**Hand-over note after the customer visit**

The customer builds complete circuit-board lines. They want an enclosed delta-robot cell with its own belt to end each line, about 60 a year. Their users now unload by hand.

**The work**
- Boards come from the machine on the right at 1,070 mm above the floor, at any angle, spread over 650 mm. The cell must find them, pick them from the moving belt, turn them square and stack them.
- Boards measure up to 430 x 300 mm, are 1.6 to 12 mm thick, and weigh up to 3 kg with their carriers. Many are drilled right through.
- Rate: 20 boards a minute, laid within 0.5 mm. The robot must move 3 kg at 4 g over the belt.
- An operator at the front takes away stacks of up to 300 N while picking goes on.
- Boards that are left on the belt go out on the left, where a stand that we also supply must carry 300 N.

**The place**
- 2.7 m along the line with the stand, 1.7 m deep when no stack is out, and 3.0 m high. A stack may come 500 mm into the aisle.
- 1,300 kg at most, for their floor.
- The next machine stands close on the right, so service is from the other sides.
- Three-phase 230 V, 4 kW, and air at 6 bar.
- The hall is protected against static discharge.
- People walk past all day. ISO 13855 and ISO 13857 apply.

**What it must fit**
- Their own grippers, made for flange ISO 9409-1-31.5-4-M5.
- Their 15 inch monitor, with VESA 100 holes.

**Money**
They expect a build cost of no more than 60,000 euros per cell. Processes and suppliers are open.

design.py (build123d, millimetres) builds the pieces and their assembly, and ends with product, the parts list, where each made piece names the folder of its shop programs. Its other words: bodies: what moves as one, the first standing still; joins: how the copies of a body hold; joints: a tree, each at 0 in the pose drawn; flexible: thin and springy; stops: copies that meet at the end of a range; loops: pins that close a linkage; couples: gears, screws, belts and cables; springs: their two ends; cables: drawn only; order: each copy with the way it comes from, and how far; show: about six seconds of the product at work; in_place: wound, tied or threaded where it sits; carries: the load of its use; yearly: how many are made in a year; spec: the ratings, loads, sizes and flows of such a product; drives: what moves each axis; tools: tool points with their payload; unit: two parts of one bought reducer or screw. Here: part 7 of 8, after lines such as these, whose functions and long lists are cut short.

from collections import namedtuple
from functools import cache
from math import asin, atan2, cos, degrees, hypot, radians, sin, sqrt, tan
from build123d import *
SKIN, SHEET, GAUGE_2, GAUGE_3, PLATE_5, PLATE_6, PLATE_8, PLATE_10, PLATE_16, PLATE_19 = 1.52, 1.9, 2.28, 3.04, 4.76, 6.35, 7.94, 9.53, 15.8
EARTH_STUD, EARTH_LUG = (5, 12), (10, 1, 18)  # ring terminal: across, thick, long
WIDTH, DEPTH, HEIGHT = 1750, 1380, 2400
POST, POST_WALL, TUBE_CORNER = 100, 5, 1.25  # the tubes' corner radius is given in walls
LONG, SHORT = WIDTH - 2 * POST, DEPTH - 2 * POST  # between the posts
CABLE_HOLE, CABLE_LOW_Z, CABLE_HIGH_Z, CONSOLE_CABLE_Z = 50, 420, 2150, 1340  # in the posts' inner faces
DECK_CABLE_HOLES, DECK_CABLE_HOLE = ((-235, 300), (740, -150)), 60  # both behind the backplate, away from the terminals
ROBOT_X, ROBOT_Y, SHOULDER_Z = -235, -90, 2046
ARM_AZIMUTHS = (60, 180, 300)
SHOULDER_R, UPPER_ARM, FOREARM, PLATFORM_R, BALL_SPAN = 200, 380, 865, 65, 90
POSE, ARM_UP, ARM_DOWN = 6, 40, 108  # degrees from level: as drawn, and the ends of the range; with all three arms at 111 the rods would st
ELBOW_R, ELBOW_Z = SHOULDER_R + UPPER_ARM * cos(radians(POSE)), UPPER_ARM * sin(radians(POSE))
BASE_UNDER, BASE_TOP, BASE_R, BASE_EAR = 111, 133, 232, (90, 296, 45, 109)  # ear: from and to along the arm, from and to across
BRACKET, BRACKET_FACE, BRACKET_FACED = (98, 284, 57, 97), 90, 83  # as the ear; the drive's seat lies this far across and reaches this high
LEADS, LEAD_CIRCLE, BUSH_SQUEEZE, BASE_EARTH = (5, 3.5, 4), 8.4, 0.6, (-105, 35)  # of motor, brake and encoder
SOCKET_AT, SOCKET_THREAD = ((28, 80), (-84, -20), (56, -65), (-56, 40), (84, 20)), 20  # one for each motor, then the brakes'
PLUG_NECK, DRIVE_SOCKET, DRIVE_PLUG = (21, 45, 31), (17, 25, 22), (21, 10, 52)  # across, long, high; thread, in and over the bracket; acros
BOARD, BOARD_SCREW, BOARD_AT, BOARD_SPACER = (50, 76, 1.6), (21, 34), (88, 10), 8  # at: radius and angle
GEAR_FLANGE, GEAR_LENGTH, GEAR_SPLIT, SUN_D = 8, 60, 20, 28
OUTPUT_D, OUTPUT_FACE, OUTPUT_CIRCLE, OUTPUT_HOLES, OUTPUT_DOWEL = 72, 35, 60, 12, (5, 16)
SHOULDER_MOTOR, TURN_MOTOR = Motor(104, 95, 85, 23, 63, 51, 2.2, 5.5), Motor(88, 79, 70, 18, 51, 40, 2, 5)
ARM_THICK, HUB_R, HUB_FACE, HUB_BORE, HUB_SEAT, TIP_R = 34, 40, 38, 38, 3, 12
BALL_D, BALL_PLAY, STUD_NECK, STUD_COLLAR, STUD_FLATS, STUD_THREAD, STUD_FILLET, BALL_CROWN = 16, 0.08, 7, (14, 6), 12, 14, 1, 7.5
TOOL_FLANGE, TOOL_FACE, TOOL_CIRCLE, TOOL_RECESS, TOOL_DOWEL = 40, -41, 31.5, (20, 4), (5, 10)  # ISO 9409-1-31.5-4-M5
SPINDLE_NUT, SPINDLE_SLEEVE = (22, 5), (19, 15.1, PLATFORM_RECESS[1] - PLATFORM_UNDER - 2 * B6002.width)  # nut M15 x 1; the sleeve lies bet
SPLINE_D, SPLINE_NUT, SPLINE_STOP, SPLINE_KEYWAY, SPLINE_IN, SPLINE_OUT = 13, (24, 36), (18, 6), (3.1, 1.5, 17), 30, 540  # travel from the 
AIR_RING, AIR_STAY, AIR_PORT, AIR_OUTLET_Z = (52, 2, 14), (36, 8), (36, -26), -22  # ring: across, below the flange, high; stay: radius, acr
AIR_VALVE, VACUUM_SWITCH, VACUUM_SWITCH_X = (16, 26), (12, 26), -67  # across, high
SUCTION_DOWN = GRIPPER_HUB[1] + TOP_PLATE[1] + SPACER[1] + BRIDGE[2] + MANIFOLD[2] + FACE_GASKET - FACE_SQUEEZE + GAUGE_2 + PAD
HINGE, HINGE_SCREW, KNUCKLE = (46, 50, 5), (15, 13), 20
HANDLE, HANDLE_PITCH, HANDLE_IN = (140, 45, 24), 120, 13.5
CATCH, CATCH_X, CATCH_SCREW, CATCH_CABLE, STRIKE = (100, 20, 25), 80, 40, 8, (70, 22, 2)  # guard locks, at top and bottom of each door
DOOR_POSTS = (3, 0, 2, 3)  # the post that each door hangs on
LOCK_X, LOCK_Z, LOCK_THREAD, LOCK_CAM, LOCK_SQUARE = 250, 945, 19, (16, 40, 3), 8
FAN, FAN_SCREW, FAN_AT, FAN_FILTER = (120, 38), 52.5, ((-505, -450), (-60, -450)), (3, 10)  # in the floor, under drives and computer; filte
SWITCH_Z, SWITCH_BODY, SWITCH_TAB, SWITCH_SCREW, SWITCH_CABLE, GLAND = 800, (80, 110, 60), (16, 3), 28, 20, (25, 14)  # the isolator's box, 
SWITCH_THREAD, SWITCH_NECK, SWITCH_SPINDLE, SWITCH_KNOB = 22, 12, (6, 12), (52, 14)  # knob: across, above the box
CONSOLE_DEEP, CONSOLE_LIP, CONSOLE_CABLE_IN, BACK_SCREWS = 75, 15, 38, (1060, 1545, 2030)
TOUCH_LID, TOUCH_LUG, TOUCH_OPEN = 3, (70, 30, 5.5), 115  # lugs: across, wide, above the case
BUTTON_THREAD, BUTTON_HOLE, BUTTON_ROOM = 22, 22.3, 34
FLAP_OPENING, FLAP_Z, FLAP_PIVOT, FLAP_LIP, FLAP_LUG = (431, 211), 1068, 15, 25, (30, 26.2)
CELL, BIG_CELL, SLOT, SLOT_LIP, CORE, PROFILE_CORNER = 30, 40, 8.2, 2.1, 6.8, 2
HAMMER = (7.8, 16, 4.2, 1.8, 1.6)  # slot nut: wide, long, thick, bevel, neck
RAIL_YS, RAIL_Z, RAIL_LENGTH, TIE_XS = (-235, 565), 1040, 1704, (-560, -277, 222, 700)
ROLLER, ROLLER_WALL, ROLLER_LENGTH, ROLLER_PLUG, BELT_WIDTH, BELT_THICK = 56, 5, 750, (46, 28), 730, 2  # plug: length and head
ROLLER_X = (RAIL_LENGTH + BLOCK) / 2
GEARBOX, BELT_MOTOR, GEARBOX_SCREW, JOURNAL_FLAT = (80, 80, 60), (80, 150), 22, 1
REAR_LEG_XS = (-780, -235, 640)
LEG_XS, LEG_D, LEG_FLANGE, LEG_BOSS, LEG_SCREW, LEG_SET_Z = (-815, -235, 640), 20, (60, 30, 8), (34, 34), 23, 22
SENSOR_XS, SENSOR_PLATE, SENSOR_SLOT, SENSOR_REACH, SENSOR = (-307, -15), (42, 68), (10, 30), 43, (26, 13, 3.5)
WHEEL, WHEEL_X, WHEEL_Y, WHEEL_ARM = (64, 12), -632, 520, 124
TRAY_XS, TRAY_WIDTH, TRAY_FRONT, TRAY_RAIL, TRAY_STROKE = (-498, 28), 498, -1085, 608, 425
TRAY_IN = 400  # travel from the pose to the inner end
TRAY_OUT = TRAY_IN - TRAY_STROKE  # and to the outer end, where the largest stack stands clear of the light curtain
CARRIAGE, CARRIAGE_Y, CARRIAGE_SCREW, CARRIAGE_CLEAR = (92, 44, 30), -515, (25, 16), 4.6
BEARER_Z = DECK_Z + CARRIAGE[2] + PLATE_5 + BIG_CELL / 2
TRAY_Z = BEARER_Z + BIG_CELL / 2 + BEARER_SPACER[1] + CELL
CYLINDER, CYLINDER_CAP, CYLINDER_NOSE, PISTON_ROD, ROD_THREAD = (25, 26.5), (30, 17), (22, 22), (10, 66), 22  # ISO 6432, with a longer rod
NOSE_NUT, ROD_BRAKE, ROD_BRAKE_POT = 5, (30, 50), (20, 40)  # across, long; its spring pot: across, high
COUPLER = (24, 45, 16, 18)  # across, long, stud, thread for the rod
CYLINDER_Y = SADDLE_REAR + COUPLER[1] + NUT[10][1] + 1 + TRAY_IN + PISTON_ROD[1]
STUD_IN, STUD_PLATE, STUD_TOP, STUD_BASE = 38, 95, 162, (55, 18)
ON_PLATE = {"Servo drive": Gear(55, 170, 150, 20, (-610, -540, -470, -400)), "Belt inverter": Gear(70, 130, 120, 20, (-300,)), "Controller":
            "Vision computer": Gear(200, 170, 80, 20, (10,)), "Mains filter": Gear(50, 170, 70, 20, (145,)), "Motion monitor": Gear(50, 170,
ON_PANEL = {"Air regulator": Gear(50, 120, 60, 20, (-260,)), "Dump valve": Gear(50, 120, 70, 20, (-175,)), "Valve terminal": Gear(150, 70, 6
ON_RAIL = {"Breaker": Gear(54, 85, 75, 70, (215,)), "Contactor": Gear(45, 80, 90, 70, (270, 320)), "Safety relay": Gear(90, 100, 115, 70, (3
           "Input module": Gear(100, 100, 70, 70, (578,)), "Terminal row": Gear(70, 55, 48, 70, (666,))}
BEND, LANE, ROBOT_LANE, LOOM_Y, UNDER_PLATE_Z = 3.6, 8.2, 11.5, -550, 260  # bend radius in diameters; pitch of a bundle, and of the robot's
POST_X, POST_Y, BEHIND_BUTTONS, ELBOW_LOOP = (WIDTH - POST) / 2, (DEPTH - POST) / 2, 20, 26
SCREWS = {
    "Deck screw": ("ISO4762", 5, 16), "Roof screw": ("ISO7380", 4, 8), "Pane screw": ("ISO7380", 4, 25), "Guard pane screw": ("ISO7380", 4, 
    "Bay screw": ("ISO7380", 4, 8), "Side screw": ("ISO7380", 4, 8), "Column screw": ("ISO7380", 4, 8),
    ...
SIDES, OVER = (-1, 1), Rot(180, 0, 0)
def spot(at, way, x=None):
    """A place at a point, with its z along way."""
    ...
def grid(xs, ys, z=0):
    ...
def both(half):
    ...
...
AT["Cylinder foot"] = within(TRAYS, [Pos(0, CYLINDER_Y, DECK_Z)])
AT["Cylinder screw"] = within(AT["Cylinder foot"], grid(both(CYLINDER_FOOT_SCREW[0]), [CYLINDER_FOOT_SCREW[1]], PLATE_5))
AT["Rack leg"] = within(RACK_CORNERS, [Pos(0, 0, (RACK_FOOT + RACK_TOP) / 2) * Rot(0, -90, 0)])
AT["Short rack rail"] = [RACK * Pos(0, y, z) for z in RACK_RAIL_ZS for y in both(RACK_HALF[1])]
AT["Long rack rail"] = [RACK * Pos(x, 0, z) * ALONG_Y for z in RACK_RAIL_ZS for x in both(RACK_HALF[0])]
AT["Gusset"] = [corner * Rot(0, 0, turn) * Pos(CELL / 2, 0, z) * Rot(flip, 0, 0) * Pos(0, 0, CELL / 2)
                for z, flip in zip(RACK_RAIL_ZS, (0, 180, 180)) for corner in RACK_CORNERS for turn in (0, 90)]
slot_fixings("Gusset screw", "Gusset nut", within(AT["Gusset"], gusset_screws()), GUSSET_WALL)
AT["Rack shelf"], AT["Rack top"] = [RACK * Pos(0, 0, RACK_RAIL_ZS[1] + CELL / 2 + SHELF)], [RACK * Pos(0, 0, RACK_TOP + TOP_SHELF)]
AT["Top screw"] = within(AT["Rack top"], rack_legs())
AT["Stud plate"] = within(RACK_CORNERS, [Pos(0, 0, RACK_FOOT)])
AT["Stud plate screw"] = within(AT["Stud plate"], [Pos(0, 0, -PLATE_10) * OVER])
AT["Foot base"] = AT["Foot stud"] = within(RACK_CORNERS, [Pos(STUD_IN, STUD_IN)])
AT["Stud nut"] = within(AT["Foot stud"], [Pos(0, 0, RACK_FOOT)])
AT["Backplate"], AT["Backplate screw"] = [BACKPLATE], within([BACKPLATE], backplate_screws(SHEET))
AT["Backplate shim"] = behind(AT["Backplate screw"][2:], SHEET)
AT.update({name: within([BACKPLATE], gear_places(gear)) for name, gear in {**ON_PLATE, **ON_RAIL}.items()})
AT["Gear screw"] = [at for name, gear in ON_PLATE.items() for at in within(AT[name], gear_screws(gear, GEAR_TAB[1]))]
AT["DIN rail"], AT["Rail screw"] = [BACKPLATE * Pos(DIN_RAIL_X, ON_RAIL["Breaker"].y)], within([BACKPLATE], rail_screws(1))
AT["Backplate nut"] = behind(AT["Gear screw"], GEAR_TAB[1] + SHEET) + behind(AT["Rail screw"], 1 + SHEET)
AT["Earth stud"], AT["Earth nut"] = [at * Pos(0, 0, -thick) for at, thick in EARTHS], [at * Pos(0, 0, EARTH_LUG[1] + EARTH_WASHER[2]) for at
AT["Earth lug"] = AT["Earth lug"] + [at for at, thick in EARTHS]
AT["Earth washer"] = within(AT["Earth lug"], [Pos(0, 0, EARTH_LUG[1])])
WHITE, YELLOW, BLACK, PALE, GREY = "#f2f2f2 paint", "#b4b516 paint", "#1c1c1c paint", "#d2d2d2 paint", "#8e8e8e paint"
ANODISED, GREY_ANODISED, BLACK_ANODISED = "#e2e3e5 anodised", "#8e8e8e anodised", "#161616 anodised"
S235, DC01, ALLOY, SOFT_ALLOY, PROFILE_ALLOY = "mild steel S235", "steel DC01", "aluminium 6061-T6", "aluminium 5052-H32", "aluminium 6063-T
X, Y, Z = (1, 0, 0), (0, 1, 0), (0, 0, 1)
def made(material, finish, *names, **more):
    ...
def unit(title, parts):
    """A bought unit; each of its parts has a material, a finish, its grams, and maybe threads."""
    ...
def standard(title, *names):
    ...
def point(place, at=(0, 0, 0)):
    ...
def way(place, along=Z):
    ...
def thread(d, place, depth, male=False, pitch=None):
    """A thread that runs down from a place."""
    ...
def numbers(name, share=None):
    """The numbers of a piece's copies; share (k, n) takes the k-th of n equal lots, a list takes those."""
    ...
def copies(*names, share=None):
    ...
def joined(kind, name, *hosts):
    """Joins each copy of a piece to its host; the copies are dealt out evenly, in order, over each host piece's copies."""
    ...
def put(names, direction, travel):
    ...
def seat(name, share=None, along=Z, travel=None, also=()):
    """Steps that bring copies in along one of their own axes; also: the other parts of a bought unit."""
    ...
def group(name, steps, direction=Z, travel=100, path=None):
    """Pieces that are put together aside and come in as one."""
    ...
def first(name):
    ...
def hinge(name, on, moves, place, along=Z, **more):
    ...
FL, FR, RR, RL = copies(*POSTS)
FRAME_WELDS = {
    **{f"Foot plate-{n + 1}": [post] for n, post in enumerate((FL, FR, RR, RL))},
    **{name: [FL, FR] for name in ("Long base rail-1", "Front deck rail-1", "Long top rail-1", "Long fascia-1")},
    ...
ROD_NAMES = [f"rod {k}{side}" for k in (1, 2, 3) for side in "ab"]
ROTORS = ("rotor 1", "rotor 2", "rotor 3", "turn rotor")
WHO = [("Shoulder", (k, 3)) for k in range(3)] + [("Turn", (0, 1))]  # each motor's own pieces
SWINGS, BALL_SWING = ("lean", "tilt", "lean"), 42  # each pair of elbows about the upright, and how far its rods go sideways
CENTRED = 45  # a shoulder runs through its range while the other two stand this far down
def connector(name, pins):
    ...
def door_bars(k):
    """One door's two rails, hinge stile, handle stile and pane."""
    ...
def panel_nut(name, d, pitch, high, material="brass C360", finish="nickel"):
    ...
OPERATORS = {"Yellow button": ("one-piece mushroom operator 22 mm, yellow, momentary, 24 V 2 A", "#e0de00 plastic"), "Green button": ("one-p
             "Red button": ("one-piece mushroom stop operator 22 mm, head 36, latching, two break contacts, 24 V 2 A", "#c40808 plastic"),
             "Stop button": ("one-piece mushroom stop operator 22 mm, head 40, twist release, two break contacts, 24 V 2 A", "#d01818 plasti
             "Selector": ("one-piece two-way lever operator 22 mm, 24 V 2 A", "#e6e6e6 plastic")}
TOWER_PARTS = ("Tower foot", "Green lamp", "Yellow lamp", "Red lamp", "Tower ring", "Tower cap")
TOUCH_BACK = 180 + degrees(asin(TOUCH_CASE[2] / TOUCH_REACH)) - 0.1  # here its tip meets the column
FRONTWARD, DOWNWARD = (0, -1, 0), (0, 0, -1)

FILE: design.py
def slot_nuts(*names):
    nut = ("steel C45", "zinc steel", 3.5, thread(6, Pos(0, 0, HAMMER[4]), HAMMER[2] + HAMMER[4]))
    return {name: unit("hammer-head nut M6 for slot 8", {name: nut})[name] for name in names}


def drop_in(name, share=None):
    """Each hammer nut drops into its slot and takes a quarter turn."""
    return [{**put([f"{name}-{n}"], way(AT[name][n - 1]), 10), "turn": {"at": point(AT[name][n - 1]), "axis": way(AT[name][n - 1]), "angle": 90}} for n in numbers(name, share)]


def rail_steps(k):
    """A conveyor rail with its two blocks."""
    return [first(f"Conveyor rail-{k + 1}"), *seat("Bearing block", [k + 1], X), *seat("End block", [k + 1], X), *seat("Block screw", [2 * k + n for n in (1, 2, 5, 6)], travel=90)]

TRAY_NAMES = ("left tray", "right tray")
TRAY_PARTS = ("Guide carriage", "Carriage screw", "Tray saddle", "Saddle screw", "Saddle nut", "Tray bearer", "Bearer spacer", "Bearer screw", "Bearer washer", "Bearer nut", "Tray rail", "Tray block screw",
              "Tray plate screw", "Tray plate", "Tray floor", "Floor screw", "Floor nut", "Tray flag", "Flag screw", "Flag nut", "Tray dog", "Dog screw", "Piston rod", "Rod nut", "Rod coupler")


def tray_steps(k):
    """Builds one tray upside down on the bench, sets it on its carriages and couples its cylinder."""
    own = (k, 2)
    frame = [{"put": copies("Tray rail", share=own)}, *drop_in("Bearer nut", own), *drop_in("Floor nut", own), *drop_in("Flag nut", own), *seat("Tray flag", own), *seat("Flag screw", own),
             *seat("End block", (k + 1, 3), X), *seat("Tray block screw", own, travel=90), *seat("Tray plate", own), *seat("Tray plate screw", own),
             *seat("Bearer spacer", own, DOWNWARD), *seat("Tray bearer", own, DOWNWARD), *seat("Bearer washer", own), *seat("Bearer screw", own), *drop_in("Saddle nut", own),
             *seat("Tray saddle", own, DOWNWARD), *seat("Saddle screw", own), *seat("Tray dog", own, DOWNWARD), *seat("Dog screw", own, travel=150)]
    cylinder = [{"put": copies("Cylinder barrel", "Piston rod", share=own)}, put(copies("Cylinder foot", share=own), FRONTWARD, 510), *seat("Nose nut", own, travel=510), *seat("Rod brake", own, travel=510),
                put([f"Rod nut-{2 * k + 1}"], FRONTWARD, 30), put(copies("Rod coupler", share=own), FRONTWARD, 25)]
    return [*group(TRAY_NAMES[k], frame, path=[[0, 0, 30], [0, -700, 0]]), *seat("Carriage screw", own, travel=200), *group(f"cylinder {k + 1}", cylinder, path=[[0, 25, 0], [0, 0, 250]]),
            *seat("Cylinder screw", own), {"put": [f"Rod nut-{2 * k + 2}"], "path": [[0, -15, 0], [0, 0, 200]]}, *seat("Tray floor", own), *seat("Floor screw", own)]

def rack_level(k):
    return [*[put(copies(name, share=(k, 3)), Z, 900) for name in ("Short rack rail", "Long rack rail")], *drop_in("Gusset nut", (k, 3)),
            *[put([f"Gusset-{n}"], way(AT["Gusset"][n - 1], (1, 0, 1)), 20) for n in numbers("Gusset", (k, 3))],
            *[step for n in numbers("Gusset screw", (k, 3)) for step in seat("Gusset screw", [n], travel=35)]]

SWITCHGEAR = {  # what is bought, its finish and its grams
    "Servo drive": ("servo drive 750 W, 230 V three-phase, 5.5 A, 17 A peak, EtherCAT, one-cable feedback, safe stop, torque off, safe absolute position to the motion monitor by safety over EtherCAT", "#3a3a3a plastic", 1300),
    "Belt inverter": ("frequency inverter 200 W, 230 V three-phase, 1.6 A", "#3a3a3a plastic", 900), "Controller": ("robot and machine controller, EtherCAT, 24 V 30 W", "#707070 plastic", 1500),
    "Vision computer": ("fanless vision computer with power over Ethernet, 24 V 60 W", "#505050 paint", 2600), "Mains filter": ("three-phase mains filter 400 V 16 A", "zinc steel", 800),
    "Valve terminal": ("valve terminal, two 5/3 valves, centre pressurised, and two 3/2 valves, normally exhausted, 24 V 1 W each, 8 bar", "#9a9a9a plastic", 650),
    "Motion monitor": ("safe kinematics controller for a four-axis delta robot, SIL 2, PL d: Cartesian zones and speed of tool, load and links, safety over EtherCAT, 24 V 10 W", "#e0c800 plastic", 700),
    "Air regulator": ("filter regulator with lockable shut-off valve, 600 l/min, 10 mm inlet and pressure switch, 24 V, 10 bar", "#9a9a9a plastic", 420),
    "Dump valve": ("safety exhaust valve with soft start and pressure switch, two channels, monitored, 24 V 3 W, 10 bar", "#9a9a9a plastic", 650),
    "Breaker": ("circuit breaker, 3 poles, C16, 400 V", "#e8e8e8 plastic", 340), "Contactor": ("contactor, 3 poles, 400 V 18 A, coil 24 V 5 W", "#d0d0d0 plastic", 480),
    "Safety relay": ("configurable safety controller, 32 safe inputs, 16 safe outputs 2 A, safety over EtherCAT, 24 V", "#e0c800 plastic", 480), "Power supply": ("rail power supply 230 V to 24 V 20 A, fused input and outputs", "aluminium", 1300),
    "Input module": ("EtherCAT module, 32 inputs, 16 outputs 0.5 A, one counter, 24 V", "#d0d0d0 plastic", 300), "Terminal row": ("row of rail terminals 2.5 mm2, 24 A, with earth terminals", "#9a9a9a plastic", 160),
}


def earth_steps(n):
    """The wire's terminal, its lock washer and its nut go on a stud."""
    return [*seat("Earth lug", [n + 1], travel=15), *seat("Earth washer", [n + 1], travel=15), *seat("Earth nut", [n], travel=15)]

_, TERMINALS_USED, LANES_USED = None, {}, {}
LEAD, SIGNAL, EARTH, AIR = "black rubber", "#6e6e6e plastic", "#8cb41e plastic", "#d8dce0 plastic"


def cable(d, finish, *corners):
    """A cable along straight legs and round bends. A blank in a corner keeps that coordinate; a body's name carries what follows."""
    body, marks = "frame", []
    for corner in corners:
        if isinstance(corner, str):
            body = corner
        else:
            marks.append((body, Vector(*[old if new is _ else new for old, new in zip(marks[-1][1] if marks else corner, corner)])))
    legs = [(b - a).normalized() for (_a, a), (_b, b) in zip(marks, marks[1:])]
    through = [(*marks[0], legs[0])]
    for (body, at), before, after in zip(marks[1:], legs, legs[1:]):
        reach = BEND * d * tan(radians(before.get_angle(after) / 2))
        through += [(body, at - before * reach, before), (body, at + after * reach, after)]
    return {"d": d, "finish": finish, "through": [[body, [round(v, 1) for v in at], [round(v, 3) for v in heading]] for body, at, heading in (*through, (*marks[-1], legs[-1]))]}


def terminal(name, d, copy=1, end=-1):
    """The next free terminal of a piece of switchgear, on its lower step or its upper; on the other, if that is full."""
    gear = {**ON_PLATE, **ON_RAIL, **ON_PANEL}[name]
    end = -end if TERMINALS_USED.get((name, copy, end), 0) + d + 1 > gear.wide else end
    used = TERMINALS_USED[name, copy, end] = TERMINALS_USED.get((name, copy, end), 0) + d + 1
    return point(AT[name][copy - 1], (used - (d + 1 + gear.wide) / 2, 0.4 * end * gear.high, 0.7 * gear.deep))


def lane(bundle, side=4, pitch=LANE):
    """The next free place in a square bundle, as an offset that serves along x, y and z."""
    n = LANES_USED[bundle] = LANES_USED.get(bundle, -1) + 1
    return [pitch * (k % side - (side - 1) / 2) for k in (n, n // side, n + n // side)]


def from_air_gear(source, d, to_y):
    """From a valve outside, through the inlet panel's grommet and forward."""
    (hole_x, hole_y, hole_z), (x, y, z) = point(AT["Air grommet"][0]), lane("air")
    return [terminal(source, d), (_, hole_y + POST, _), (hole_x + x, _, hole_z + y), (_, to_y, _)]


def air_link(source, load):
    start, end = terminal(source, 8, end=1), terminal(load, 8, end=1)
    return cable(8, AIR, start, (_, DEPTH / 2 + POST, _), (end[0], _, end[2]), end)


def air_wire(source, load):
    """From a valve outside, under the backplate, to the switchgear."""
    end = terminal(load, 4)
    return cable(4, SIGNAL, *from_air_gear(source, 4, DEPTH / 2 - POST), (_, DEPTH / 2 - 2 * POST, UNDER_PLATE_Z), (_, LOOM_Y, _), (end[0], _, end[2]), end)


def link(d, finish, source, load, source_copy=1, load_copy=1):
    """From one piece of switchgear to another."""
    start, end = terminal(source, d, source_copy), terminal(load, d, load_copy, 1)
    return cable(d, finish, start, (_, LOOM_Y + 2 * LANE + lane("loom")[0] / 2, _), (end[0], _, end[2]), end)


def up_post(d, finish, source, post, rest, copy=1):
    """From the switchgear or the air supply into a post's foot; rest gives the further corners from the cable's offset in the bundle."""
    (sx, sy), (x, y, z) = CORNERS[post], lane(post, 3, ROBOT_LANE) if post > 1 else lane(post)
    start = from_air_gear(source, d, POST_Y - 2 * POST) if source in ON_PANEL else [terminal(source, d, copy), (_, LOOM_Y + LANE + y / 2, _)]
    return cable(d, finish, *start, (sx * POST_X + x, _, CABLE_LOW_Z + z), (_, y + (POST_Y if sy > 0 else BEHIND_BUTTONS - POST_Y), _), *rest(x, y, z))


def through_deck(d, finish, source, hole_number, rest):
    """Likewise, up through the next free hole of its size in one of the deck's grommets."""
    n = LANES_USED["deck", hole_number, d] = LANES_USED.get(("deck", hole_number, d), -1) + 1
    (hole_x, hole_y), (x, y) = DECK_CABLE_HOLES[hole_number], [at for size, at in deck_leads(hole_number) if size == d][n]
    if source in ON_PANEL:
        return cable(d, finish, *from_air_gear(source, d, hole_y + y), (hole_x + x, _, _), *rest)
    return cable(d, finish, terminal(source, d), (_, LOOM_Y + y, _), (hole_x + x, _, UNDER_PLATE_Z + y / 2), (_, hole_y + y, _), *rest)


def to_plug(d, finish, source, copy, plug):
    """The one cable of a plug on the robot's lid."""
    end = point(SOCKETS[plug], (0, *PLUG_NECK[1:]))
    return up_post(d, finish, source, 3, lambda x, y, z: [(_, _, CABLE_HIGH_Z + z), (end[0], _, _), (_, POST_Y / 2, end[2]), end], copy)

def drive_leads(k, n, radius, z, high, rest):
    """From a shoulder's motor, brake or encoder to its plug, and from the socket in the bracket through the flange into the lid."""
    bracket, flange = (AT[name][k] * lead_places()[n] for name in ("Drive socket", "Lead bush"))
    thick = BASE_TOP - BASE_UNDER
    return [cable(LEADS[n], LEAD, point(MOTORS[k], (0, -radius, z)), point(bracket, (0, 0, GEAR_LENGTH + z)), point(bracket, (0, 0, DRIVE_PLUG[2]))),
            cable(LEADS[n], LEAD, point(bracket, (0, 0, -DRIVE_SOCKET[1])), point(bracket, (0, 0, HUB_FACE - BRACKET_FACE - 4)), point(flange, (0, 0, -thick - 40)), point(flange, (0, 0, high)), *rest)]


def earth_wire(n, *corners):
    """From an earth terminal to the lug on a stud; corners lead from the loom toward it."""
    lug = AT["Earth lug"][n]
    return cable(4, EARTH, terminal("Terminal row", 4), (_, LOOM_Y + 2 * LANE, _), *corners, *[point(lug, (EARTH_LUG[2] + x, 0, EARTH_LUG[1] + 2)) for x in (25, 0)])


def round_lid(*places):
    """Level corners in the lid, about the turning motor."""
    return [(ROBOT_X + x, ROBOT_Y + y, _) for x, y in places]


def into_socket(plug, n):
    return [point(SOCKETS[plug] * Rot(0, 0, 90 * n), (5, 0, z)) for z in (-50, -22)]


def on_board(x, y):
    end = point(AT["Brake board"][0], (x, y, BOARD[2]))
    return [(*end[:2], _), end]


def from_behind(place, deep, y):
    """Into the back of an operator."""
    end = point(place, (0, 0, -deep))
    return [(end[0], y, _), (_, _, end[2]), end]


def in_console(*rest):
    return lambda x, y, z: [(_, _, CONSOLE_CABLE_Z - 80), (_, CONSOLE_CABLE_IN - DEPTH / 2 + y, CONSOLE_CABLE_Z + z), (LONG / 2 - 25, _, _), *rest]


def over_ceiling(*rest):
    return lambda x, y, z: [(_, _, CABLE_HIGH_Z + z), *rest]


def cylinder_port(k, back):
    """At a cylinder's side, so far behind its shoulder; the rear ones lead round the conveyor's leg."""
    y = CYLINDER_Y + back
    way_in = [(_, y - POST, _), (REAR_LEG_XS[1] + SIDES[k] * LEG_FLANGE[0], y, _)] if back > TRAY_STROKE else [(_, y, _)]
    return [(_, _, BEARER_Z), *way_in, (TRAY_XS[k] - SIDES[k] * CYLINDER_CAP[0] / 2, _, _)]


ROUND_LID = ([], [(-70, 75), (65, 75)], [])  # from each shoulder's hole to the brake board
LIMB_1, ROD_1, BUTTON_BACK_Y = ROBOT * limbs()[0], RODS[0], CONSOLE_DEEP - DEPTH / 2 - 7
LEAD_ENDS = [point(sensor, (SENSOR[0] / 2, 0, -SENSOR[2] / 2)) for sensor in AT["Flat sensor"]]
UNDER_BELT_Z, BELT_MOTOR_END = RAIL_Z - CELL - 12, ROLLER_X - GEARBOX[0] / 2 - BELT_MOTOR[1]


def to_board_sensor(n):
    """Under the belt, and up between it and the rail."""
    far = n // len(SENSOR_XS)
    end = point(AT["Board sensor"][n], (SIDES[far] * SENSOR[0] / 2, -SENSOR[1] / 4, -SENSOR[2] / 2))
    return through_deck(3, LEAD, "Input module", 1 - far, [(_, _, UNDER_BELT_Z - 4 * (n % 2)), (end[0] - 25, _, _), (_, end[1], _), (_, _, end[2]), end])


def to_lower_lock(k, post):
    """Up the post on which its door hangs, and along ledge or sill."""
    middle, end = (point(AT["Door switch"][k + 4], (x, 0, -CATCH[2] / 2)) for x in (0, SIDES[k % 2] * CATCH[0] / 2))
    inside = (middle[0], CORNERS[post][1] * POST_Y) if k < 2 else (CORNERS[post][0] * POST_X, middle[1])
    return up_post(3, SIGNAL, "Safety relay", post, lambda x, y, z: [(_, _, end[2] - 2 * POST), (*inside, end[2] - POST), (_, _, end[2]), end])


def down_the_arm(off):
    """From the rear right post along the first arm and its rod to the rotary feed, so far beside the air tube."""
    return over_ceiling(
        (POST_X - 2 * POST, _, _), point(LIMB_1, (SHOULDER_R + 130, -130 - off, CABLE_HIGH_Z - SHOULDER_Z)), point(LIMB_1, (SHOULDER_R - 20, -60 - off, 60)), point(LIMB_1, (SHOULDER_R - 20, -45 - off, 0)),
        "arm 1", point(ARMS[0], (90, -20 - off, -22)), point(ARMS[0], (UPPER_ARM - 80, -ELBOW_LOOP - off, -22)), point(ARMS[0], (UPPER_ARM + 17 + off, -ELBOW_LOOP - off, -25)),
        "rod 1a", point(ROD_1, (-19, ELBOW_LOOP + off, 17 + off)), point(ROD_1, (-19, ELBOW_LOOP + off, -70)), point(ROD_1, (-12 - off, 7, -200)), point(ROD_1, (-12 - off, 7, 250 - FOREARM)),
        point(ROD_1, (-16 - off, -10, 130 - FOREARM)), "platform", *[point(AT["Air ring"][0], (AIR_PORT[0], AIR_PORT[1] - off, z)) for z in (80, AIR_VALVE[1] - AIR_RING[1])])


def shoulder_angles(x, y, z):
    """The three shoulders, from the pose, that bring the suction face to a point, and the swing of their rods, which the springs keep from spinning."""
    angles = {}
    for k, azimuth in enumerate(ARM_AZIMUTHS):
        out, across, up = point(Rot(0, 0, -azimuth), (x - ROBOT_X, y - ROBOT_Y, z + SUCTION_DOWN - TOOL_FACE - SHOULDER_Z))
        out += PLATFORM_R - SHOULDER_R
        spread = asin((UPPER_ARM ** 2 + out ** 2 + up ** 2 + across ** 2 - FOREARM ** 2) / (2 * UPPER_ARM * hypot(out, up)))
        down = angles[f"shoulder {k + 1}"] = round(degrees(atan2(-up, out) + spread) - 90 + POSE, 1)
        ahead = point(Rot(0, -down, 0), (out, 0, up))[0] + SHOULDER_R - ELBOW_R
        swing = round(degrees(asin(across * ahead / (FOREARM * sqrt(FOREARM ** 2 - across ** 2)))), 1)
        angles.update({f"elbow {k + 1}a.{SWINGS[k]}": -swing, f"elbow {k + 1}b.{SWINGS[k]}": swing if SWINGS[k] == "tilt" else -swing})
    return angles


def carry(x, y, z, turn, belt, seconds, **more):
    return {"move": {**shoulder_angles(x, y, z), "turn": turn, "belt": belt, "measuring wheel": round(belt * (ROLLER + 2 * BELT_THICK) / WHEEL[0]), **more}, "seconds": seconds}


def cycle(tray, x, y, skew, square, belt, **more):
    """Picks a skewed board off the running belt, turns it square and lays it on a tray."""
    over, to_x = BELT_TOP + 130, TRAY_XS[tray]
    return [carry(x + 30, y, over, skew, belt + 90, 0.5, **more), carry(x, y, BELT_TOP + 3, skew, belt + 150, 0.3), carry(x - 30, y, over, skew, belt + 210, 0.3),
            carry((x + to_x) / 2, (y + LAY_Y) / 2, over, square, belt + 260, 0.25), carry(to_x, LAY_Y, over, square, belt + 330, 0.35),
            carry(to_x, LAY_Y, LAY_Z, square, belt + 470, 0.7), carry(to_x, LAY_Y, over, square, belt + 610, 0.7), carry((to_x + ROBOT_X) / 2, LAY_Y / 2, over + 40, square, belt + 670, 0.3)]


TRAYS_IN, LAY_Y, LAY_Z = {name: TRAY_IN for name in TRAY_NAMES}, -430, TRAY_Z + CELL + GAUGE_3 + 3

product = {
    "name": "Enclosed delta cell for loading and unloading circuit boards",
    "yearly": 60,
    "pieces": {
        **{name: {"bought": f"{kind} M{m}x{length}"} for name, (kind, m, length) in SCREWS.items()},
        **made("rubber NBR", "#c9b48a plastic", "Foot pad"),
        **made(S235, WHITE, "Foot plate", *POSTS, "Long base rail", "Short base rail", "Floor bearer", "Front deck rail", "Rear deck rail", "Side deck rail", "Cross rail",
               "Bay mullion", "Rear mullion", "Column mullion", "Column rail", "Side sill", "Rear sill", "Foot strip", "Head strip", "Side strip", "Panel tab",
               "Window rail", "Window stile", "Side window rail", "Side window stile", "Long top rail", "Short top rail", "Front beam", "Rear beam", "Robot plate",
               "Door ledge", "Guard tab", "Ceiling hanger", "Seam bearer", "Roof bearer"),
        **made(S235, "#4a4a4a paint", "Deck"),
        **made(DC01, WHITE, "Floor", "Long fascia", "Short fascia", "Front ceiling", "Rear ceiling", "Front panel", "Side panel", "Column panel", "Left roof", "Right roof"),
        **made("PC", "clear", "Front pane", "Side pane", "Left guard"), **unit("louvred vent plug, snap-in, 44 mm hole", {"Vent plug": ("PA6", "black plastic", 4)}),
        **unit("membrane cable entry IP65 for a 60 mm hole in a 10 mm wall, 15 cables", {"Deck grommet": ("rubber EPDM", "black rubber", 13)}),
        **unit("membrane cable entry IP65 for a 60 mm hole in a 10 mm wall, 5 cables", {"Motor grommet": ("rubber EPDM", "black rubber", 13)}),
        **unit("push-in grommet for a 50 mm hole in a 5 mm wall", {"Post grommet": ("rubber EPDM", "black rubber", 5)}),
        **unit("push-in grommet for an 8 mm hole in a 5 mm wall", {"Lock grommet": ("rubber EPDM", "black rubber", 0.6)}),
        **made("aluminium A356", PALE, "Base"), **made(SOFT_ALLOY, PALE, "Lid"), **made(SOFT_ALLOY, "aluminium", "Encoder plate", "Orifice plate"),
        **made("rubber NBR", "black rubber", "Lid gasket", "Manifold gasket"), **made("FR4", "green", "Brake board"), **made("PA6", "#d2d2d2 plastic", "Drive cover"),
        **made(ALLOY, "black anodised aluminium", "Shoulder motor housing", "Shoulder motor shield", "Turn motor housing", "Turn motor shield"),
        **made("steel C45", "steel", "Shoulder motor shaft", "Turn motor shaft"),
        **made("aluminium 7075-T6", YELLOW, "Upper arm", threads=[thread(8, Pos(UPPER_ARM, 0, ARM_THICK / 2), ARM_THICK)]),
        **made("aluminium 7075-T6", YELLOW, "Platform", threads=[thread(8, at, ARM_THICK) for at in within(limbs(), [spot((PLATFORM_R, ARM_THICK / 2, 0), Y)])]),
        **made("alloy steel 42CrMo4", "blackened steel", "Ball stud", threads=[thread(8, Pos(0, 0, -2.5), STUD_THREAD - 2.5, True)]),
        **made("acetal (POM)", "white plastic", "Ball cup"), **made(ALLOY, YELLOW, "Rod end", "Forearm tube"),
        **made("stainless steel 303", "stainless steel", "Spring pin"), **made("alloy steel 42CrMo4", "nickel", "Spindle", "Shaft foot"), **made("spring steel", "zinc steel", "Rod spring"),
        **made(ALLOY, GREY_ANODISED, "Nut housing", "Shaft tube", "Gripper plate", "Gripper bridge", "Manifold"),
        **made("foam", "#303030 plastic", "Suction pad"),
        **standard("ISO2338 8x24", "Mount dowel"), **standard("ISO2338 5x16", "Arm dowel"), **standard("ISO2338 5x10", "Tool dowel"), **standard("ISO2338 4x28", "Cardan pin"),
        **standard("BEARING 6003", "Motor bearing inner", "Motor bearing outer"), **standard("BEARING 6002", "Spindle bearing inner", "Spindle bearing outer"),
        **unit("lifting eye bolt DIN 580 M8", {"Eye bolt": ("steel C45", "zinc steel", 47, thread(8, Pos(), 13, True))}),
        **unit("parallel key DIN 6885 A 5 x 5 x 16", {name: ("steel C45", "steel", 3) for name in ("Nose key", "Brake key")}),
        **unit("rotary shaft seal 15 x 26 x 7, type A, nbr", {"Shaft seal": ("rubber NBR", "black rubber", 5.5)}),
        **unit("self-locking shaft nut M15 x 1", {"Spindle nut": ("steel C45", "blackened steel", 9, thread(15, Pos(0, 0, SPINDLE_NUT[1]), SPINDLE_NUT[1], pitch=1))}),
        **unit("spacer sleeve 6 x 3.2 x 8", {"Board spacer": ("PA6", "white plastic", 0.2)}), **unit("spacer sleeve 9 x 5.3 x 15", {"Gripper spacer": ("stainless steel 304", "stainless steel", 5)}),
        **unit("spacer sleeve 19 x 15.1 x 18, ground", {"Spindle sleeve": ("steel C45", "steel", 15)}), **unit("spacer sleeve 8 x 4.3 x 32", {"Air stay": (ALLOY, GREY_ANODISED, 3)}),
        **connector("Power", "hybrid, 3 phases and earth 630 V 20 A, screened encoder pair"), **connector("Signal", "12 pins, 160 V, 8 A"),
        **unit("circular connector M17, hybrid, keyed, 630 V 14 A, with brake and encoder pins; socket, and plug with a seal for three leads", {
            "Drive socket": ("brass C360", "nickel", 45, thread(DRIVE_SOCKET[0], Pos(0, 0, DRIVE_SOCKET[2]), DRIVE_SOCKET[2] - DRIVE_PLUG[1], True, 1)),
            "Drive plug": ("zinc", "nickel", 50, thread(DRIVE_SOCKET[0], Pos(0, 0, DRIVE_SOCKET[2]), DRIVE_SOCKET[2] - DRIVE_PLUG[1], pitch=1))}),
        "Preload spring": {"bought": "disc spring for ball bearing 6003, 34.6 x 25.4 x 0.4, 40 N", "material": "spring steel", "finish": "blackened steel", "grams": 1.4, "flexible": True},
        **unit("slit rubber bush 18 x 22 for three leads", {"Lead bush": ("rubber NBR", "black rubber", 6)}), **unit("ring terminal M5 for 4 mm2", {"Earth lug": ("copper", "tin", 2)}),
        **unit("panel nut M20 x 1.5", {"Socket nut": ("brass C360", "nickel", 5, thread(SOCKET_THREAD, Pos(0, 0, 3), 3, pitch=1.5))}),
        **unit("button box with three shrouded momentary buttons, 24 V 2 A", {"Release box": ("ABS", "#dcdcdc plastic", 90), "Release button": ("PA6", "#303030 plastic", 1)}),
        **unit("planetary reducer 90, flange output, 28:1, 2 arcmin, 130 N m rated, 234 N m accelerating, 390 N m in an emergency stop", {
            "Reducer case": ("alloy steel 42CrMo4", BLACK, 2300, *[thread(4, at, 10) for at in ties(SHOULDER_MOTOR, GEAR_LENGTH)]),
            "Reducer output": ("alloy steel 42CrMo4", "blackened steel", 1450, *[thread(5, at, 9.5) for at in turned_over(arm_holes(OUTPUT_FACE - BRACKET_FACE)[1])]),
            "Reducer sun": ("alloy steel 42CrMo4", "steel", 130), "Output bearing": ("bearing steel 100Cr6", "steel", 280), "Output seal": ("rubber NBR", "black rubber", 20)}),
        **unit("planetary reducer 60, shaft output, 7:1, 3 arcmin, 35 N m", {
            "Turn reducer case": ("aluminium 6061-T6", BLACK, 1100, *[thread(4, at, 10) for at in ties(TURN_MOTOR, GEAR_LENGTH)]),
            "Turn reducer output": ("alloy steel 42CrMo4", "steel", 220), "Turn reducer sun": ("alloy steel 42CrMo4", "steel", 130)}),
        **unit("frameless servo motor 85 x 23, bore 51, 2.4 N m, 750 W, 230 V 4.2 A winding", {
            "Shoulder stator": ("electrical steel M270-35A", "steel", 291), "Shoulder winding": ("copper", "copper", 85), "Shoulder rotor": ("steel C45", "nickel", 191)}),
        **unit("frameless servo motor 70 x 18, bore 40, 1.25 N m, 400 W, 230 V 2.6 A winding", {
            "Turn stator": ("electrical steel M270-35A", "steel", 161), "Turn winding": ("copper", "copper", 55), "Turn rotor": ("steel C45", "nickel", 113)}),
        **unit("spring-applied brake 4 N m, 24 V, bore 14, 87 x 42.3, flange", {"Brake body": (S235, "zinc steel", 876), "Brake armature": (S235, "steel", 207), "Brake disc": (ALLOY, BLACK, 80)}),
        **unit("absolute hollow-shaft encoder with its own bearings and stator coupling, 23 bit, multiturn, safe position to SIL 2, 5 V, bore 6", {"Encoder": ("PBT-GF30", "black plastic", 25), "Encoder hub": (ALLOY, "aluminium", 3)}),
        **unit("universal joint DIN 808, 28 x 60, bore 12, needle bearings", {"Cardan yoke": ("alloy steel 42CrMo4", GREY, 60), "Cardan cross": ("bearing steel 100Cr6", "steel", 18)}),
        **unit("ball spline 13 x 624, hollow shaft, with end collar, 35 N m", {"Spline shaft": ("bearing steel 100Cr6", "steel", 435), "Spline nut": ("bearing steel 100Cr6", "steel", 75)}),
        **unit("two-stage vacuum ejector, plug-in foot 16 mm, with filter screen, blow-off pulse and silencer; draws 180 l/min free, 90 at 0.3 bar, to 0.75 bar; uses 105 l/min at 6 bar",
               {"Ejector": ("acetal (POM)", GREY, 70)}),
        **unit("miniature vacuum switch, M5, 24 V, PNP, with three-core cable", {"Vacuum switch": ("PBT-GF30", "#303030 plastic", 6, thread(5, Pos(), 4, True))}),
        **unit("compact push-in angle fitting, M5 for 4 mm tube", {"Air elbow": ("brass C360", "nickel", 7, thread(5, Pos(), 4, True))}),
        **unit("rotary air feed for robot flange ISO 9409-1-31.5, with the same rim, recess, dowel hole and hole circle below, one passage, 300 l/min, with 3/2 valve 24 V 1 W and four-way slip ring, push-in ports, 10 bar", {
            "Air rotor": (ALLOY, GREY_ANODISED, 100), "Air ring": (ALLOY, GREY_ANODISED, 80, thread(4, Pos(AIR_STAY[0], 0, -AIR_RING[1]), AIR_RING[2]))}),
        **made(PROFILE_ALLOY, BLACK_ANODISED, *[f"{who} {part}" for who in ("Side", "Rear") for part in ("door rail", "hinge stile", "handle stile")]),
        **made("PC", "clear", "Side door pane", "Rear door pane"), **made(DC01, WHITE, "Rear panel", "Fan panel", "Inlet panel"),
        **unit("corner connector for 30 x 15 door profile", {"Door corner": ("PA6-GF30", "#3a3a3a plastic", 28)}),
        **unit("die-cast door hinge 46 x 50, 180 degrees", {"Post leaf": ("zinc", BLACK, 45), "Door leaf": ("zinc", BLACK, 38)}),
        **unit("bow handle 140, brass inserts M6 at 120", {"Door handle": ("PA6-GF30", "#262626 plastic", 75, *[thread(6, at, 14) for at in turned_over(grid([0], both(HANDLE_PITCH / 2)))])}),
        **unit("electromagnetic guard lock with coded safety switch, monitored, two channels, 24 V 4 W, 500 N locked, 30 N as a catch", {"Door switch": ("PBT-GF30", "#b8b8b8 plastic", 210)}),
        **unit("coded armature plate for the guard lock, bonded with structural adhesive", {"Door strike": (S235, "zinc steel", 24)}),
        **unit("quarter-turn panel lock M19 x 42", {"Panel lock": ("brass C360", "brass", 70, thread(LOCK_THREAD, Pos(), 30, True, 1), thread(6, lock_thread(), 12))}), **panel_nut("Lock nut", LOCK_THREAD, 1, 4, finish="brass"),
        **unit("tongue 40 for quarter-turn panel lock", {"Lock cam": ("brass C260", "brass", 19)}),
        **unit("cabinet fan 120 square, 38 deep, 24 V 7 W, threaded frame", {"Cabinet fan": ("PBT-GF30", "black plastic", 250, *[thread(4, at, FAN[1]) for at in fan_screws()])}),
        **unit("filter cassette with finger guard for a 120 fan", {"Fan filter": ("PA6", "black plastic", 35)}),
        **unit("lockable main isolator in a box, 3 poles, 400 V 25 A, with earth terminal", {
            "Main switch": ("PA6-GF30", "#505050 plastic", 320, thread(SWITCH_THREAD, Pos(0, 0, SWITCH_NECK), SWITCH_NECK, True, 1.5), thread(GLAND[0], gland_place(), 14, pitch=1.5))}),
        **unit("padlockable front with knob for the isolator", {
            "Switch front": ("PA6-GF30", "#d8b800 plastic", 35, thread(SWITCH_THREAD, OVER, SWITCH_KNOB[1], pitch=1.5)), "Switch knob": ("PA6-GF30", "#b01818 plastic", 20)}), **standard("CLINCH M4", "Catch nut", "Air gear nut", "Flap nut"),
        **unit("strain relief gland M25 for 14 mm cable", {"Mains gland": ("PA6", "#505050 plastic", 18, thread(GLAND[0], Pos(), 12, True, 1.5))}),
        **unit("push-in grommet for a 20 mm hole in a 5 mm wall", {"Switch grommet": ("rubber EPDM", "black rubber", 2)}),
        **unit("push-in grommet for a 50 mm hole in a 1.5 mm wall", {"Air grommet": ("rubber EPDM", "black rubber", 4)}),
        **made(DC01, WHITE, "Console", "Console back", "Keyboard flap", "Button plate"), **made(S235, WHITE, "Flap lug"),
        **unit("industrial monitor 15 inch, VESA 100, 24 V 25 W", {"Monitor": ("PC-ABS", "#f0f0f0 plastic", 3200, *[thread(4, at, 9) for at in turned_over(vesa(SHEET + 0.5 - CONSOLE_DEEP))]),
                                                                   "Monitor screen": ("glass", "#0a64f0 plastic", 200)}),
        **unit("touch panel 7 inch, 24 V 8 W, with lid on a torque hinge", {"Touch panel": ("PC-ABS", "#dcdcdc plastic", 700, *[thread(4, at, 9) for at in turned_over(touch_screws())]),
                                                                            "Touch screen": ("glass", "#0a1464 plastic", 32), "Touch lid": ("PC", "clear", 120)}),
        **{name: unit(title, {name: ("PA6", finish, 45, thread(BUTTON_THREAD, Pos(), 16, True, 1.5))})[name] for name, (title, finish) in OPERATORS.items()},
        **panel_nut("Button nut", BUTTON_THREAD, 1.5, 5),
        **unit("shoulder screw 6 x 4, M5", {"Flap pivot": ("stainless steel 304", "stainless steel", 4, thread(5, Pos(), 6, True))}),
        **unit("recessed pull 109 x 47 with finger lip, snap-in", {"Flap pull": ("ABS", "#d4d2cc plastic", 16)}), **unit("compact keyboard 300 x 110, USB 5 V, with adhesive pads", {"Keyboard": ("ABS", "#303030 plastic", 380)}),
        **unit("magnetic catch on a 73 mm post, M4, 15 N", {"Flap magnet": (S235, "zinc steel", 50, thread(4, OVER, 9))}),
        **unit("rubber friction washer 16 x 6.2 x 2.4", {"Friction washer": ("rubber NBR", "black rubber", 0.5)}),  # squeezed in the seam, the two hold the flap wherever it is let go
        **unit("push-in grommet for a 50 mm hole in a 7 mm wall", {"Console grommet": ("rubber EPDM", "black rubber", 6)}), **standard("CLINCH M4", "Console nut", "Curtain nut", "Tower nut"),
        **unit("rubber cable bush 12 x 3, 100 long", {"Lead sleeve": ("rubber EPDM", "black rubber", 13)}),
        **unit("flat safety light curtain, type 4, 570 high, 14 mm resolution, 12 ms, with muting, 24 V 5 W", {"Light curtain": (ALLOY, WHITE, 280)}),
        **unit("single-beam safety light barrier on a slotted bracket, 24 V", {"Guard sensor": ("PBT-GF30", "#f0f0f0 plastic", 30)}), **unit("ESD earthing point with 4 mm socket, 1 megohm", {"Earth point": ("ABS", "#f0f0f0 plastic", 25)}),
        **unit("signal tower 50 mm, three LED tiers, 24 V 4 W", dict(zip(TOWER_PARTS, (("PC-ABS", "#3c3c3c plastic", 160), ("PC", "#10d050 plastic", 35), ("PC", "#e8e000 plastic", 35),
                                                                                    ("PC", "#d01010 plastic", 35), ("PC-ABS", "#3c3c3c plastic", 8), ("PC-ABS", "#3c3c3c plastic", 30))))),
        **made(PROFILE_ALLOY, ANODISED, "Conveyor rail", "Conveyor tie", "Camera mast", "Nip bar"), **made(ALLOY, ANODISED, "End block", "Bearing block", "Camera plate"),
        **made(SOFT_ALLOY, GREY_ANODISED, "Slider bed"), **made(S235, "zinc steel", "Roller tube", "Nip cheek"), **made(ALLOY, "aluminium", "Idler plug"), **made("stainless steel 303", "stainless steel", "Front journal", "Rear journal"),
        **made("stainless steel 304", "stainless steel", "Idler axle", "Conveyor leg"), **made(DC01, PALE, "Stack hood", "Sensor bracket"), **made(SOFT_ALLOY, "#b4b4b4 paint", "Hood front", "Hood side"),
        **standard("BEARING 6001", "Roller bearing inner", "Roller bearing outer"), **slot_nuts("Bed nut", "Leg nut", "Bracket nut", "Wheel nut", "Hood nut", "Camera nut", "Height sensor nut"),
        **unit("ball bearing 6906-2RS, 30 x 47 x 9, 7.2 kN", {"Idler bearing inner": ("bearing steel 100Cr6", "steel", 17), "Idler bearing outer": ("bearing steel 100Cr6", "steel", 28)}),
        **standard("ISO4032 M6", "Stack nut"), **unit("spacer sleeve 35 x 30.2 x 3", {"Idler spacer": ("PA6", "white plastic", 1)}),
        # the belt is stretched 0.3 %, to 880 N a strand, which bows the steel rollers 0.2 mm; the idler's slots take up 21 mm of belt either way
        **unit("antistatic conveyor belt, polyurethane, 730 x 3705 x 2, 4 N/mm at 1 %, with a welded guide strip 6 x 4", {"Belt": ("TPU", "#f4f4f4 plastic", 6300)}),
        **unit("right-angle gear motor 120 W, 230 V three-phase, 70 rpm, 9 N m, hollow shaft 12", {"Gear motor": (ALLOY, GREY, 4300), "Gear motor hub": ("steel C45", "steel", 180)}),
        **unit("flanged shaft support 20, with set screw thread", {"Leg flange": (ALLOY, ANODISED, 80, thread(6, leg_set_screw(LEG_FLANGE[1] / 2), (LEG_FLANGE[1] - LEG_D) / 2))}),
        **unit("flat photoelectric sensor, 24 V, PNP, with steel thread", {"Flat sensor": ("PBT-GF30", "#303030 plastic", 3, thread(3, Pos(), SENSOR[2]))}),
        **unit("flat through-beam laser sensor, sender or receiver, class 1, 0.6 mm beam, 1 m, 24 V, PNP, with steel thread", {"Board sensor": ("PBT-GF30", "#303030 plastic", 3, thread(3, Pos(), SENSOR[2]))}),
        **unit("laser distance sensor on a slot bracket, 50 to 400 mm, 0.3 mm, 24 V 1 W", {"Height sensor": ("PBT-GF30", "#303030 plastic", 30)}),
        **unit("measuring wheel encoder on a sprung arm, 200 mm wheel, 2000 pulses, 24 V", {"Wheel arm": (ALLOY, "#4c4c4c paint", 330), "Measuring wheel": (ALLOY, "#3c3c3c paint", 70)}),
        **unit("LED bar light 400 mm, 24 V 10 W, with adhesive mount", {"Light bar": (ALLOY, "white plastic", 260)}),
        **unit("area camera 20 MP, GigE with power over Ethernet, 4 W, C-mount", {"Camera": (ALLOY, "#7a7a7a paint", 160, thread(25.4, OVER, 5, pitch=0.794), *[thread(4, at, 8) for at in camera_threads()])}),
        **unit("C-mount lens 12 mm", {"Lens": (ALLOY, "#8a8a8a paint", 110, thread(25.4, Pos(0, 0, 4), 4, True, 0.794))}),
        **made(PROFILE_ALLOY, ANODISED, "Tray bearer", "Tray rail"), **made(SOFT_ALLOY, "#ededf0 paint", "Tray plate", "Tray floor"), **made(DC01, GREY, "Tray flag"), **made(S235, GREY, "Tray saddle", "Cylinder foot"),
        **slot_nuts("Saddle nut", "Bearer nut", "Floor nut", "Flag nut"), **unit("spacer sleeve 28 x 6.6 x 17", {"Bearer spacer": (ALLOY, ANODISED, 27)}),
        **unit("linear guide 20 with long carriage, 520 long, 21 kN", {"Guide rail": ("bearing steel 100Cr6", "steel", 1150),
                                                                      "Guide carriage": ("bearing steel 100Cr6", "steel", 390, *[thread(5, at, 7) for at in carriage_screws(CARRIAGE[2])])}),
        **unit("air cylinder ISO 6432, 25 x 425, with longer rod, meter-out throttles in both ports and two reed switches, 295 N at 6 bar", {
            "Cylinder barrel": ("stainless steel 304", "stainless steel", 392, thread(CYLINDER_NOSE[0], Pos(0, 0, CYLINDER_NOSE[1]), CYLINDER_NOSE[1], True, 1.5)),
            "Piston rod": ("stainless steel 304", "stainless steel", 335, thread(10, Pos(0, 0, PISTON_ROD[1] + TRAY_IN + ROD_THREAD), ROD_THREAD, True, 1.25))}),
        **panel_nut("Nose nut", CYLINDER_NOSE[0], 1.5, NOSE_NUT), **standard("ISO4035 M10x1.25", "Rod nut"), **standard("ISO7093 M6", "Bearer washer"), **made("steel C45", "blackened steel", "Tray dog"),
        **unit("spring-applied rod brake for an ISO 6432 cylinder 25, 600 N, stops 5 J, lifts at 4 bar", {
            "Rod brake": (ALLOY, GREY_ANODISED, 150, thread(CYLINDER_NOSE[0], OVER, CYLINDER_NOSE[1] - PLATE_5 - NOSE_NUT + 1, pitch=1.5))}),
        **unit("hydraulic shock absorber 14 x 20, 20 J, for 10 to 60 kg, in its clamp block", {"Tray buffer": ("steel C45", "blackened steel", 160)}),
        **unit("self-aligning rod coupler M10 x 1.25", {"Rod coupler": ("steel C45", "zinc steel", 140, thread(10, Pos(), COUPLER[2], True, 1.25), thread(10, Pos(0, 0, COUPLER[1]), COUPLER[3], pitch=1.25))}),
        **made(PROFILE_ALLOY, BLACK_ANODISED, "Rack leg", "Short rack rail", "Long rack rail"), **made("phenolic laminate", "#1a1a1a plastic", "Rack shelf", "Rack top"), **made(S235, BLACK, "Stud plate"),
        **unit("die-cast corner bracket 35 x 35 x 28 for slot 8", {"Gusset": ("aluminium A380", BLACK, 24)}), **slot_nuts("Gusset nut"), **standard("ISO4035 M12", "Stud nut"),
        **unit("adjustable foot M12 x 140, base 55", {"Foot base": ("PA6", "#c4a878 plastic", 35), "Foot stud": ("steel C45", "zinc steel", 135, thread(12, Pos(0, 0, STUD_TOP), STUD_TOP - 30, True))}),
        **made("galvanised steel DX51D", "zinc steel", "Backplate"), **unit("top-hat rail 35 x 7.5 x 550, EN 60715", {"DIN rail": (DC01, "zinc steel", 185)}),
        **unit("laminated shim 16 x 4.5 x 4, peeled to fit", {"Backplate shim": (SOFT_ALLOY, "aluminium", 2)}),
        **standard("CLINCH M4", "Backplate nut"), **standard("STUD M5x12", "Earth stud"), **standard("ISO4032 M5", "Earth nut"),
        **unit("serrated lock washer DIN 6798 A 5.3", {"Earth washer": ("spring steel", "zinc steel", 0.3)}),
        **{name: unit(title, {name: ("PC-ABS V0", finish, grams)})[name] for name, (title, finish, grams) in SWITCHGEAR.items()},
    },
    "bodies": {
        "frame": [],
        **{f"arm {k + 1}": [*copies("Upper arm", "Reducer output", "Arm dowel", "Arm screw", share=(k, 3)), *copies("Ball stud", share=[4 * k + 1, 4 * k + 3])] for k in range(3)},
        **{ROTORS[k]: [*copies(f"{who} motor shaft", f"{who} rotor", *(("Reducer sun", "Brake key", "Brake disc") if k < 3 else ("Turn reducer sun",)), share=own),
                       *copies("Motor bearing inner", "Nose key", "Encoder hub", share=(k, 4))] for k, (who, own) in enumerate(WHO)},
        **{rod: copies("Forearm tube", "Rod end", "Ball cup", "Spring pin", share=(k, 6)) for k, rod in enumerate(ROD_NAMES)},
        "platform": [*copies("Platform", "Spindle bearing outer", "Air ring", "Air stay", "Stay screw"), *copies("Ball stud")[1::2]],
        "turn drive": ["Turn reducer output-1", "Cardan yoke-1", "Cardan pin-1"], "upper cross": ["Cardan cross-1"], "spline": ["Cardan yoke-2", "Cardan pin-2", "Spline shaft-1"],
        "sleeve": [*copies("Spline nut", "Spline screw", "Nut housing", "Shaft tube", "Shaft foot"), "Cardan yoke-3", "Cardan pin-3"], "lower cross": ["Cardan cross-2"],
        "tool": ["Cardan yoke-4", "Cardan pin-4", *copies("Spindle", "Spindle bearing inner", "Spindle sleeve", "Spindle nut", "Tool dowel", "Air rotor", "Gripper plate", "Tool screw", "Spacer screw", "Gripper spacer",
                                                          "Gripper bridge", "Bridge screw", "Manifold", "Ejector", "Ejector screw", "Air elbow", "Vacuum switch", "Manifold gasket",
                                                          "Orifice plate", "Face screw", "Suction pad")],
        "isolator knob": ["Switch knob-1"],
        **{name: [*door_bars(k), *copies("Door corner", "Door leaf", "Door handle", "Handle screw", "Door hinge screw", share=(k, 4)), *copies("Door strike", share=[k + 1, k + 5])]
           for k, name in enumerate(DOOR_NAMES)},
        "keyboard flap": copies("Keyboard flap", "Flap pull", "Keyboard", "Flap nut", "Flap stop"), "touch lid": ["Touch lid-1"],
        "drive roller": ["Roller tube-2", *copies("Front journal", "Rear journal", "Gear motor hub", "Roller bearing inner")],
        "idler": ["Roller tube-1", *copies("Idler plug", "Idler bearing outer")], "measuring wheel": ["Measuring wheel-1"],
        **{name: [*copies(*TRAY_PARTS, share=(k, 2)), *copies("End block", share=(k + 1, 3))] for k, name in enumerate(TRAY_NAMES)},
    },
    "joins": [
        *[[name, host, "weld"] for name, hosts in FRAME_WELDS.items() for host in hosts],
        *joined("glue", "Foot pad", "Foot plate"), *joined("snap", "Vent plug", "Front panel"), *joined("snap", "Deck grommet", "Deck"), *joined("snap", "Motor grommet", "Deck"),
        *joined("snap", "Switch grommet", "Rear right post"), *joined("snap", "Air grommet", "Inlet panel"), *joined("press", "Air gear nut", "Inlet panel"), *joined("press", "Flap nut", "Keyboard flap"),
        *[[grommet, post, "snap"] for grommet, post in zip(copies("Post grommet"), (FL, FR, RR, RL, RR, RL))],
        *[[grommet, f"{POSTS[post]}-1", "snap"] for grommet, post in zip(copies("Lock grommet"), DOOR_POSTS)],
        *joined("press", "Mount dowel", "Base"), *joined("press", "Arm dowel", "Upper arm"), *joined("press", "Tool dowel", "Spindle"),
        *[[copy, host, kind] for k, (who, own) in enumerate(WHO) for part, hosts, kind in (
            (f"{who} stator", f"{who} motor housing", "glue"), (f"{who} rotor", f"{who} motor shaft", "glue"), ("Shaft seal", f"{who} motor housing", "press"),
            ("Motor bearing inner", f"{who} motor shaft", "press"), ("Encoder hub", f"{who} motor shaft", "glue"))
          for copy in copies(part, share=own if part.startswith(who) else (k, 4)) for host in copies(hosts, share=own)],
        *[[f"Motor bearing outer-{2 * k + 1}", *copies(f"{who} motor housing", share=own), "glue"] for k, (who, own) in enumerate(WHO)], *joined("glue", "Drive socket", "Base"),
        *joined("glue", "Brake disc", "Shoulder motor shaft"), *joined("press", "Spindle bearing outer", "Platform"),

        *joined("press", "Ball cup", "Rod end"), *joined("glue", "Rod end", "Forearm tube"), *joined("press", "Spring pin", "Rod end"),
        *joined("press", "Spindle bearing inner", "Spindle"), *joined("press", "Cardan pin", "Cardan yoke"),
        *joined("glue", "Spline nut", "Nut housing"), *joined("press", "Lead bush", "Base"), *joined("glue", "Shaft tube", "Nut housing", "Shaft foot"),
        *joined("snap", "Ball cup", "Ball stud"), ["Shaft foot-1", "Cardan yoke-3", "glue"], *joined("glue", "Suction pad", "Orifice plate"),
        *[[corner, door_bars(k)[bar], "glue"] for k in range(4) for corner, bars in zip(copies("Door corner", share=(k, 4)), ((0, 2), (0, 3), (1, 3), (1, 2))) for bar in bars],
        *[[f"Door strike-{k + n}", door_bars(k)[bar], "glue"] for k in range(4) for n, bar in ((1, 1 - k % 2), (5, k % 2))],
        *[[nut, ("Short fascia-1", "Long fascia-2")[n // 4], "press"] for n, nut in enumerate(copies("Catch nut"))],
        ["Flap pull-1", "Keyboard flap-1", "snap"], ["Keyboard-1", "Keyboard flap-1", "glue"], ["Touch screen-1", "Touch panel-1", "glue"], ["Monitor screen-1", "Monitor-1", "glue"],
        ["Lead sleeve-1", "Front deck rail-1", "press"], ["Console grommet-1", "Front right post-1", "snap"],
        *joined("press", "Console nut", "Console"), *joined("press", "Curtain nut", "Console"), *joined("press", "Tower nut", "Right roof"),
        *[[end, f"Roller tube-{k // 2 + 1}", "glue"] for k, end in enumerate(copies("Idler plug", "Front journal", "Rear journal"))],
        *joined("press", "Idler bearing outer", "Idler plug"), ["Roller bearing outer-1", "Bearing block-1", "glue"],
        ["Roller bearing inner-1", "Front journal-1", "press"], ["Roller bearing inner-2", "Rear journal-1", "press"],
        *[[front, side, "weld"] for front in copies("Hood front") for side in copies("Hood side")], *joined("glue", "Light bar", "Hood side"),
        *[["Rack shelf-1", rail, "rests"] for rail in copies("Short rack rail", "Long rack rail", share=(1, 3))],
        *[[name, "DIN rail-1", "snap"] for name in copies(*ON_RAIL)], *joined("press", "Backplate nut", "Backplate"),
        *[[stud, sheet, "press"] for stud, sheet in zip(copies("Earth stud"), copies("Floor", "Backplate", "Inlet panel"))],
    ],
    "joints": [
        # the motion monitor keeps the platform inside the spline's travel, and clear of belt, hood and cabinet
        *[hinge(f"shoulder {k + 1}", "frame", f"arm {k + 1}", ARMS[k], range=[POSE - ARM_UP, POSE + ARM_DOWN], after={f"shoulder {n + 1}": CENTRED for n in range(3) if n != k}) for k in range(3)],
        hinge("turn", "frame", "turn drive", TURN_SEAT, range=[-360, 360]),
        *[hinge(rotor, "frame", rotor, MOTORS[k]) for k, rotor in enumerate(ROTORS)],
        *[{**hinge(f"elbow {rod[-2:]}", f"arm {rod[-2]}", rod, RODS[k], X), "type": "ball", "range": {SWINGS[k // 2]: [-BALL_SWING, BALL_SWING]}} for k, rod in enumerate(ROD_NAMES)],
        {**hinge("wrist", ROD_NAMES[0], "platform", AT["Rod end"][1], X), "type": "ball"},
        hinge("spindle", "platform", "tool", PLATFORM),
        hinge("upper cross", "turn drive", "upper cross", AT["Cardan cross"][0], X), hinge("upper yoke", "upper cross", "spline", AT["Cardan cross"][0], Y),
        {**hinge("spline", "spline", "sleeve", AT["Spline nut"][0], (0, 0, -1), range=[-SPLINE_IN, SPLINE_OUT]), "type": "slide"},
        hinge("lower yoke", "sleeve", "lower cross", AT["Cardan cross"][1], Y),
        hinge("isolator", "frame", "isolator knob", AT["Switch knob"][0] * Pos(0, 0, SWITCH_KNOB[1]), range=[0, 90]),  # on, and off after a quarter turn
        *[hinge(name, "frame", name, AT["Post leaf"][2 * k] * Pos(0, 0, HINGE[2]), (0, -1, 0), range=[0, 180], holds_by=copies("Door switch", "Door strike", share=[k + 1]))
          for k, name in enumerate(DOOR_NAMES)],
        hinge("keyboard flap", "frame", "keyboard flap", FLAP * Pos(0, 0, -FLAP_PIVOT), X, range=[0, 90], holds_by=["Flap magnet-1", "Keyboard flap-1"]),
        hinge("touch lid", "frame", "touch lid", AT["Touch lid"][0], (-1, 0, 0), range=[-TOUCH_OPEN, round(TOUCH_BACK - TOUCH_OPEN, 1)], holds_by=["Touch panel-1", "Touch lid-1"]),
        hinge("belt", "frame", "drive roller", DRIVE_ENDS[1], DOWNWARD), hinge("idler", "frame", "idler", IDLER_ENDS[1], DOWNWARD),
        hinge("measuring wheel", "frame", "measuring wheel", AT["Measuring wheel"][0], DOWNWARD),
        # a tray moves only while the yellow button on its post is held and the robot is behind the conveyor's near rail; otherwise its rod brake holds it
        *[{**hinge(name, "frame", name, AT["Guide carriage"][2 * k], X, range=[TRAY_OUT, TRAY_IN]), "type": "slide"} for k, name in enumerate(TRAY_NAMES)],
    ],
